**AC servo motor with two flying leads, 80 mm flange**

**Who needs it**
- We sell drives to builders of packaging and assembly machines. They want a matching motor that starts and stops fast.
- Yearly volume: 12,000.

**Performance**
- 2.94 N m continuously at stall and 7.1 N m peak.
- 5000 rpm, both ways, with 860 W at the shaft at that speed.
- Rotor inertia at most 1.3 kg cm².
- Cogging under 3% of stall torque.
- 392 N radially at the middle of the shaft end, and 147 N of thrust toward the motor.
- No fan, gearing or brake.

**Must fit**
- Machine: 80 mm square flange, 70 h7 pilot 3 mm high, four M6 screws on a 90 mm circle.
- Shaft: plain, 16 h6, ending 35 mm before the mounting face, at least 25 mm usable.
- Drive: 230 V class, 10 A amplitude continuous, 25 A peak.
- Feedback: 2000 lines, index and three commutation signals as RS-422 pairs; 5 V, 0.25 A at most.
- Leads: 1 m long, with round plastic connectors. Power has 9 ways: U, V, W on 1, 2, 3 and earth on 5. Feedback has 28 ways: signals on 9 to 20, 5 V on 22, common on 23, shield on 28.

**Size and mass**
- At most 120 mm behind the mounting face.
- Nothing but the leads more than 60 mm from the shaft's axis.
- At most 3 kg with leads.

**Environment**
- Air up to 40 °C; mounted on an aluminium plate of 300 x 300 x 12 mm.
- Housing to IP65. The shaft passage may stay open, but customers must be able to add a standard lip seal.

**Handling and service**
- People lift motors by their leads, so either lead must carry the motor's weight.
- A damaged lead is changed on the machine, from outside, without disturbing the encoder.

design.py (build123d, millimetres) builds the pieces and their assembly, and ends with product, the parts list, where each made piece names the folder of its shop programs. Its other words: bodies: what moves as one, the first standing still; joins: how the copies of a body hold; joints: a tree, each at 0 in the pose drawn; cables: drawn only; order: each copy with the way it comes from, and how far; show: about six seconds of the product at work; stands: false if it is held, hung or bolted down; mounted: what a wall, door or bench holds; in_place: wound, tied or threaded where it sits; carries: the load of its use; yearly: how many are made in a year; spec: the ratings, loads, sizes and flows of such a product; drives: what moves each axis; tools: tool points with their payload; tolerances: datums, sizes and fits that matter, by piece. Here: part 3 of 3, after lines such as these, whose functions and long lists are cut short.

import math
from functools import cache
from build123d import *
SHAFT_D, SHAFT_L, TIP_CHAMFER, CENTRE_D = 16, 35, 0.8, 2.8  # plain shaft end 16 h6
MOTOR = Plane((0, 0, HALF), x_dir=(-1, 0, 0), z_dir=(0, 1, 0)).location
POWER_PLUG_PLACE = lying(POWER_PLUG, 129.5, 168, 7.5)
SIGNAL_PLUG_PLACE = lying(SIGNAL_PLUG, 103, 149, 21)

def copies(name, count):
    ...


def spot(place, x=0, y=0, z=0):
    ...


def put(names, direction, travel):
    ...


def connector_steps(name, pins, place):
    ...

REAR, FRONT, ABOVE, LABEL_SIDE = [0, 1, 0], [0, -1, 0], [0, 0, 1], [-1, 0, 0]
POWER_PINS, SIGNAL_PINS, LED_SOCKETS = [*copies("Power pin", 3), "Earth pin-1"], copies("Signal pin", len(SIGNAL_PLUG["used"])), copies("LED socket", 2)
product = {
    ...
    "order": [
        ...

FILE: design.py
        put("Encoder LED-1", REAR, 15),
        {"group": "disc", "steps": [{"put": ["Encoder hub-1"]}, put("Hub pin-1", LABEL_SIDE, 8), put("Code disc-1", REAR, 5)]},
        put("@disc", REAR, 15),
        put("Hub screw-1", REAR, 15),
        {"group": "board", "steps": [{"put": ["Encoder board-1"]}, put(["Photo sensor-1", *LED_SOCKETS, "Encoder socket-1"], FRONT, 5)]},
        put("@board", REAR, 10),
        put(copies("Board screw", 4), REAR, 10),
        put("Encoder cover-1", REAR, 25),  # before it, the body is swung until U's signal meets the back-EMF
        put(copies("Cover screw", 4), REAR, 30),
        put("Feedback gasket-1", ABOVE, 10),
        put("Encoder plug-1", ABOVE, 15),
        put("Feedback grommet-1", ABOVE, 10),
        put("Feedback cable clamp-1", ABOVE, 10),
        put("Feedback outlet-1", ABOVE, 15),
        put(["Outlet screw-3", "Outlet screw-4"], ABOVE, 20),
        put("Rating label-1", LABEL_SIDE, 10),
        connector_steps("Power", POWER_PINS, POWER_PLUG_PLACE),
        put("@Power", ABOVE, 30),
        connector_steps("Feedback", SIGNAL_PINS, SIGNAL_PLUG_PLACE),
        put("@Feedback", ABOVE, 30),
    ],
    "show": [
        {"move": {"shaft": 90}, "seconds": 0.6},
        {"move": {"shaft": 180}, "seconds": 0.6},
        {"move": {"shaft": 1440}, "seconds": 2.6, "steady": True},
        {"move": {"shaft": 0}, "seconds": 2.2},
    ],
    "stands": False,
    "mounted": ["Front flange-1"],
    "carries": [{"on": ["Shaft-1"], "newtons": 392}],
    "spec": {
        "grams": 2750,
        "volts": 230,
        "watts": 860,  # at the shaft
        "ip": 65,  # the housing only: the open shaft passage and the connectors are rated lower
        "mates": [["Front flange-1", "PCD 90"]],
        "loads": [{"on": "Shaft-1", "newtons": 147, "way": REAR, "at": spot(MOTOR, z=-SHAFT_L)}, {"joint": "shaft", "newton_metres": 7.1}],
    },
}
